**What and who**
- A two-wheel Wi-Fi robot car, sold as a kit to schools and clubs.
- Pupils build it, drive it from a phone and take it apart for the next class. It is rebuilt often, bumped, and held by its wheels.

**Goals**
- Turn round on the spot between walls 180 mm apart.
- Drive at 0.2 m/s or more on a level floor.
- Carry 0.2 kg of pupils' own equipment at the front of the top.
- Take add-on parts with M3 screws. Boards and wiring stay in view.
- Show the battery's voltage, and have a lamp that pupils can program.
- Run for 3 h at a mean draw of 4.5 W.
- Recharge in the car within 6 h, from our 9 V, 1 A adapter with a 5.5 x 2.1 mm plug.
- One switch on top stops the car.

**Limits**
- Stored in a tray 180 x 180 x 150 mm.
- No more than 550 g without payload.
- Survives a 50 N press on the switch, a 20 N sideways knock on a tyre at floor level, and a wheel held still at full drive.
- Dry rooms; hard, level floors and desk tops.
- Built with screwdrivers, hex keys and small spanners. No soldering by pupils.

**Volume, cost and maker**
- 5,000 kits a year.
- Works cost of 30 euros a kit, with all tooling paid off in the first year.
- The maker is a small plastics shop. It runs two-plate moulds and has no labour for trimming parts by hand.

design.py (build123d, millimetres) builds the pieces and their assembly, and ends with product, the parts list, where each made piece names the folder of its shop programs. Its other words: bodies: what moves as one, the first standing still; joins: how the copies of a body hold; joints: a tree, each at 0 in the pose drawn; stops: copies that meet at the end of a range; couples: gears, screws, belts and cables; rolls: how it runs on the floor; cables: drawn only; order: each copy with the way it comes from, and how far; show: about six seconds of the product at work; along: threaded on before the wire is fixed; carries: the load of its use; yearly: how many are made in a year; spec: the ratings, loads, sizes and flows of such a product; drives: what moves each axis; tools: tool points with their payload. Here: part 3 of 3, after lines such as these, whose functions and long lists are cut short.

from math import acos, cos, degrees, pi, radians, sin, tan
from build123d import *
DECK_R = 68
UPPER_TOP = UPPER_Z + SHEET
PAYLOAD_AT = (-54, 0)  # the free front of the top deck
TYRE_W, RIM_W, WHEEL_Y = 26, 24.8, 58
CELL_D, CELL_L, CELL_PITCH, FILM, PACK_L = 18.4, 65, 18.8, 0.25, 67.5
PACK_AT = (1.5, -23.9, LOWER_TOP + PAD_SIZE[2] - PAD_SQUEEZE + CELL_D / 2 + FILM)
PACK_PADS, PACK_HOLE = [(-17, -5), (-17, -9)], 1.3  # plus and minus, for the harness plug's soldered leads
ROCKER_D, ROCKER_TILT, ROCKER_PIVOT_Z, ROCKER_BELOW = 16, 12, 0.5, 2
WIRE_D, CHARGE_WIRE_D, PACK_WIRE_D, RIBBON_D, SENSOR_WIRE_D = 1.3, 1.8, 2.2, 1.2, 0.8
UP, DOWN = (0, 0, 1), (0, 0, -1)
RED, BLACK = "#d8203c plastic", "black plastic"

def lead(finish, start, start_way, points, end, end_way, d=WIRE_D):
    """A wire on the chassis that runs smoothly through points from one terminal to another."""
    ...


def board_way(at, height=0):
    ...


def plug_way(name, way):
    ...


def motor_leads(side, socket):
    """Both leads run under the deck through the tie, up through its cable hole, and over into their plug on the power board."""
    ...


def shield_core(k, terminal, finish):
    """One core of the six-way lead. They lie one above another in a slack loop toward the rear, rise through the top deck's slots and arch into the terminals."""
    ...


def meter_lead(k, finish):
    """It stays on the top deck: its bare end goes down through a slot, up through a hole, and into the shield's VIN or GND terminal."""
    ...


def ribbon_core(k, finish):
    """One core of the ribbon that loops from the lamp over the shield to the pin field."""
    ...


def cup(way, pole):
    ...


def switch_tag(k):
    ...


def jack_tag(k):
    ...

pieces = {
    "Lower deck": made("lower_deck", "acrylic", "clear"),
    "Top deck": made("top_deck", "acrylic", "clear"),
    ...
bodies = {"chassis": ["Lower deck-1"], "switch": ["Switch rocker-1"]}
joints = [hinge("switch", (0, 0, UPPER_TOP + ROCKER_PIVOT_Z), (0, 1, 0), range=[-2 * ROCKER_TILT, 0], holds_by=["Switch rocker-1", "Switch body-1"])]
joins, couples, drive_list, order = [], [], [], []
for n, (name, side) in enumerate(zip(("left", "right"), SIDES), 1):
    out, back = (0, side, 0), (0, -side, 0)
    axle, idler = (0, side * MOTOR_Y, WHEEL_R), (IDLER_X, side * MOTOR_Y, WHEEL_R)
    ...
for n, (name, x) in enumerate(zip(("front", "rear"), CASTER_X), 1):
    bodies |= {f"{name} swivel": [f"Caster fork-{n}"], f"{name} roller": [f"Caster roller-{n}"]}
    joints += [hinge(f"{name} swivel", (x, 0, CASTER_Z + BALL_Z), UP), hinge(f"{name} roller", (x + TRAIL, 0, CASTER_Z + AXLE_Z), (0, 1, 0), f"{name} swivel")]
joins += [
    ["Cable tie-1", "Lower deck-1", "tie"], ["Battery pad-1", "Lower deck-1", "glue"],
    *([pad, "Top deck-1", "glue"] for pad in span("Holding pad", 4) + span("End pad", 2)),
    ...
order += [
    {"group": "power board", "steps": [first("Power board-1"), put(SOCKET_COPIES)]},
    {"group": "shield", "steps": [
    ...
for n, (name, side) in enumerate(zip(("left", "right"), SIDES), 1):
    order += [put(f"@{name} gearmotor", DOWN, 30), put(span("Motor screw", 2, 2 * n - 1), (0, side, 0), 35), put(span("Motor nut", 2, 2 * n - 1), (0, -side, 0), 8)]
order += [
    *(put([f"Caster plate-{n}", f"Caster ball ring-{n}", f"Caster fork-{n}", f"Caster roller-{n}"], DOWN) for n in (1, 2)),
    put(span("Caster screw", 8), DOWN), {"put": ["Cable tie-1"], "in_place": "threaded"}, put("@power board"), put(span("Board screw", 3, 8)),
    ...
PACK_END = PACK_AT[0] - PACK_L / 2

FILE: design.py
# Supply rails
#   VBAT  7.4 V, 1.5 A at most: pack, XT30 plugs, soldered leads to the power board's BT1, fuse F1 (2 A), rocker switch on J2.
#   VM    7.4 V behind the switch: J3 and the six-way lead to the shield's VM and GND terminals (two motors, 0.54 A each at most).
#   VIN   VM behind the shield's jumper: the voltmeter on the VIN and GND terminals, 20 mA.
#   5 V   0.3 A from the shield's regulator, behind its push switch: controller.
#   3.3 V 50 mA from the controller: pin field, ribbon, lamp board.
#   9 V   0.6 A from the charging socket to J1, through fuse F2 (1.1 A) and a transistor that blocks a reversed adapter.
#   9.3 V 0.5 A from the step-up stage U2 to the charger U1, which fills the pack to 8.4 V in about 4.5 h, ahead of the switch,
#         between 0 and 45 C by the pack's thermistor on J6; its lamp shines through the deck.
# The DRV8847 (1 A a channel, continuous) drives the left motor from terminals A and the right one from B, back through the six-way lead, and out of J4 and J5.
# It chops at 0.5 A (0.46 to 0.54), which spares motors and teeth at a stall; the controller keeps the duty under 80 %, which gives the motors their 6 V.
# There is no mechanical brake or encoder. The controller shorts both motors through the bridge when the phone's command ends or its link is silent for 0.3 s.
# The rocker switch is the stop: it cuts both drives.
cables = [
    *motor_leads(-1, "left motor"), *motor_leads(1, "right motor"),
    lead(RED, cup(-1, -1), (-1, 0, 0), [(-39.5, 2, 49.2), (-44, 1.5, 49.2), (-50.5, -4, 50.5), (-50.5, -13, 52.5), (-45.5, -20.5, 53.5), (-37, -22.5, 55)], (PACK_END, -21, 56), (1, 0.3, 0.2), PACK_WIRE_D),
    lead(BLACK, cup(-1, 1), (-1, 0, 0), [(-39.5, 7, 49.2), (-46, 6.5, 49), (-53.5, 0.5, 48), (-52.5, -8.5, 48.5), (-44, -13.5, 51), (-37, -14, 55.5)], (PACK_END, -13.5, 57.5), (1, 0.1, 0.2), PACK_WIRE_D),
    *(lead(finish, (PACK_END + PACK_L, -16 + 2 * k, PACK_AT[2]), (1, 0, 0), [(43 - 2 * k, -8, 62), (39 - k, 2 - k, 66.5 - k), (31 + 3 * k, 5.5, 66 - k)], plug_way("thermistor", 2 * k), DOWN, SENSOR_WIRE_D)
      for k, finish in enumerate(("white plastic", BLACK))),
    lead(RED, cup(1, -1), (1, 0, 0), [(-8.5, 2, 49.2), (-3.5, 1.5, 50.5), (-1, 3.5, 57), (-3, 9, 60.5), (-2.5, 14.5, 58.5)], board_way(PACK_PADS[0]), DOWN),
    lead(BLACK, cup(1, 1), (1, 0, 0), [(-8.5, 7, 49.2), (-5, 8, 49), (-2.5, 13.5, 48.5), (-6.5, 19.5, 49), (-13.5, 16.5, 52), (-10.5, 12, 57.5), (-4, 12, 57.5)], board_way(PACK_PADS[1]), DOWN),
    lead(RED, jack_tag(0), DOWN, [(-30.5, 0, 62.5), (-36, -1, 57), (-46, 1, 56.5), (-52, 9, 56.5), (-50, 18, 58), (-42, 24, 62), (-27, 29, 66), (-9, 36, 70), (-3, 37, 67)],
         plug_way("charge", 0), DOWN, CHARGE_WIRE_D),
    lead(BLACK, jack_tag(1), DOWN, [(-25.5, 0, 62.5), (-31, -2, 56.5), (-42, -5, 55.5), (-51, -2.5, 55), (-55, 7, 54.5), (-53, 19, 55.5), (-45, 25.5, 59), (-28, 31.5, 66), (-7, 37, 71.5), (0.5, 37, 67)],
         plug_way("charge", 1), DOWN, CHARGE_WIRE_D),
    *(lead(finish, switch_tag(k), (-0.5, 1, 0), [(-13 + 3 * k, 7 + 1.5 * k, 61 + k), (-27 + k, 9 + 1.5 * k, 59.5), (-33 + 2 * k, 16, 62.5), (-27 + k, 22.5 - k, 66 + 1.5 * k),
                                                 (-12, 21, 67 + 1.5 * k), (4 + 1.5 * k, 21, 68 + 1.5 * k)], plug_way("switch", k), DOWN)
      for k, finish in enumerate((RED, RED, BLACK))),
    *(shield_core(k, terminal, finish) for k, (terminal, finish) in enumerate(((1, RED), (0, BLACK), (2, RED), (3, BLACK), (4, RED), (5, BLACK)))),
    *(meter_lead(k, finish) for k, finish in enumerate((RED, BLACK))),
    *(ribbon_core(k, finish) for k, finish in enumerate((BLACK, "white plastic", "grey plastic"))),
]

product = {
    "name": "Two-wheel Wi-Fi robot car on round acrylic decks",
    "yearly": 5000,
    "pieces": pieces,
    "bodies": bodies,
    "joins": joins,
    "joints": joints,
    "stops": [{"joint": "switch", "at": at, "between": ["Switch rocker-1", "Switch body-1"]} for at in (-2 * ROCKER_TILT, 0)],
    "couples": couples,
    "drives": drive_list,
    "tools": [{"on": "Top deck-1", "at": [*PAYLOAD_AT, UPPER_TOP], "payload_kg": 0.2}],
    "rolls": {"along": [-1, 0, 0], "wheels": [["left wheel", "Tyre-1"], ["right wheel", "Tyre-2"], ["front roller", "Caster roller-1"], ["rear roller", "Caster roller-2"]]},
    "cables": cables,
    "order": order,
    "carries": [{"on": ["Top deck-1"], "newtons": 2}],
    "show": [
        {"light": True, "seconds": 0.5},
        {"move": {"roll": 300}, "seconds": 2},
        {"move": {"roll": 270, "front swivel": 180, "rear swivel": -180}, "seconds": 0.8},
        {"move": {"roll": 0}, "seconds": 2},
        {"move": {"switch": -2 * ROCKER_TILT}, "light": False, "seconds": 0.5}],
    "spec": {"grams": 480, "size": [2 * DECK_R, 2 * WHEEL_Y + TYRE_W, None], "volts": 7.4, "watts": 4.5, "run_hours": 3,
             "loads": [{"on": "Switch body-1", "newtons": 50, "way": list(DOWN)}, {"on": "Tyre-1", "newtons": 20, "way": [0, 1, 0], "at": [0, -WHEEL_Y, 0]},
                       *({"joint": f"{name} wheel", "newton_metres": 0.14} for name in ("left", "right"))]},
}
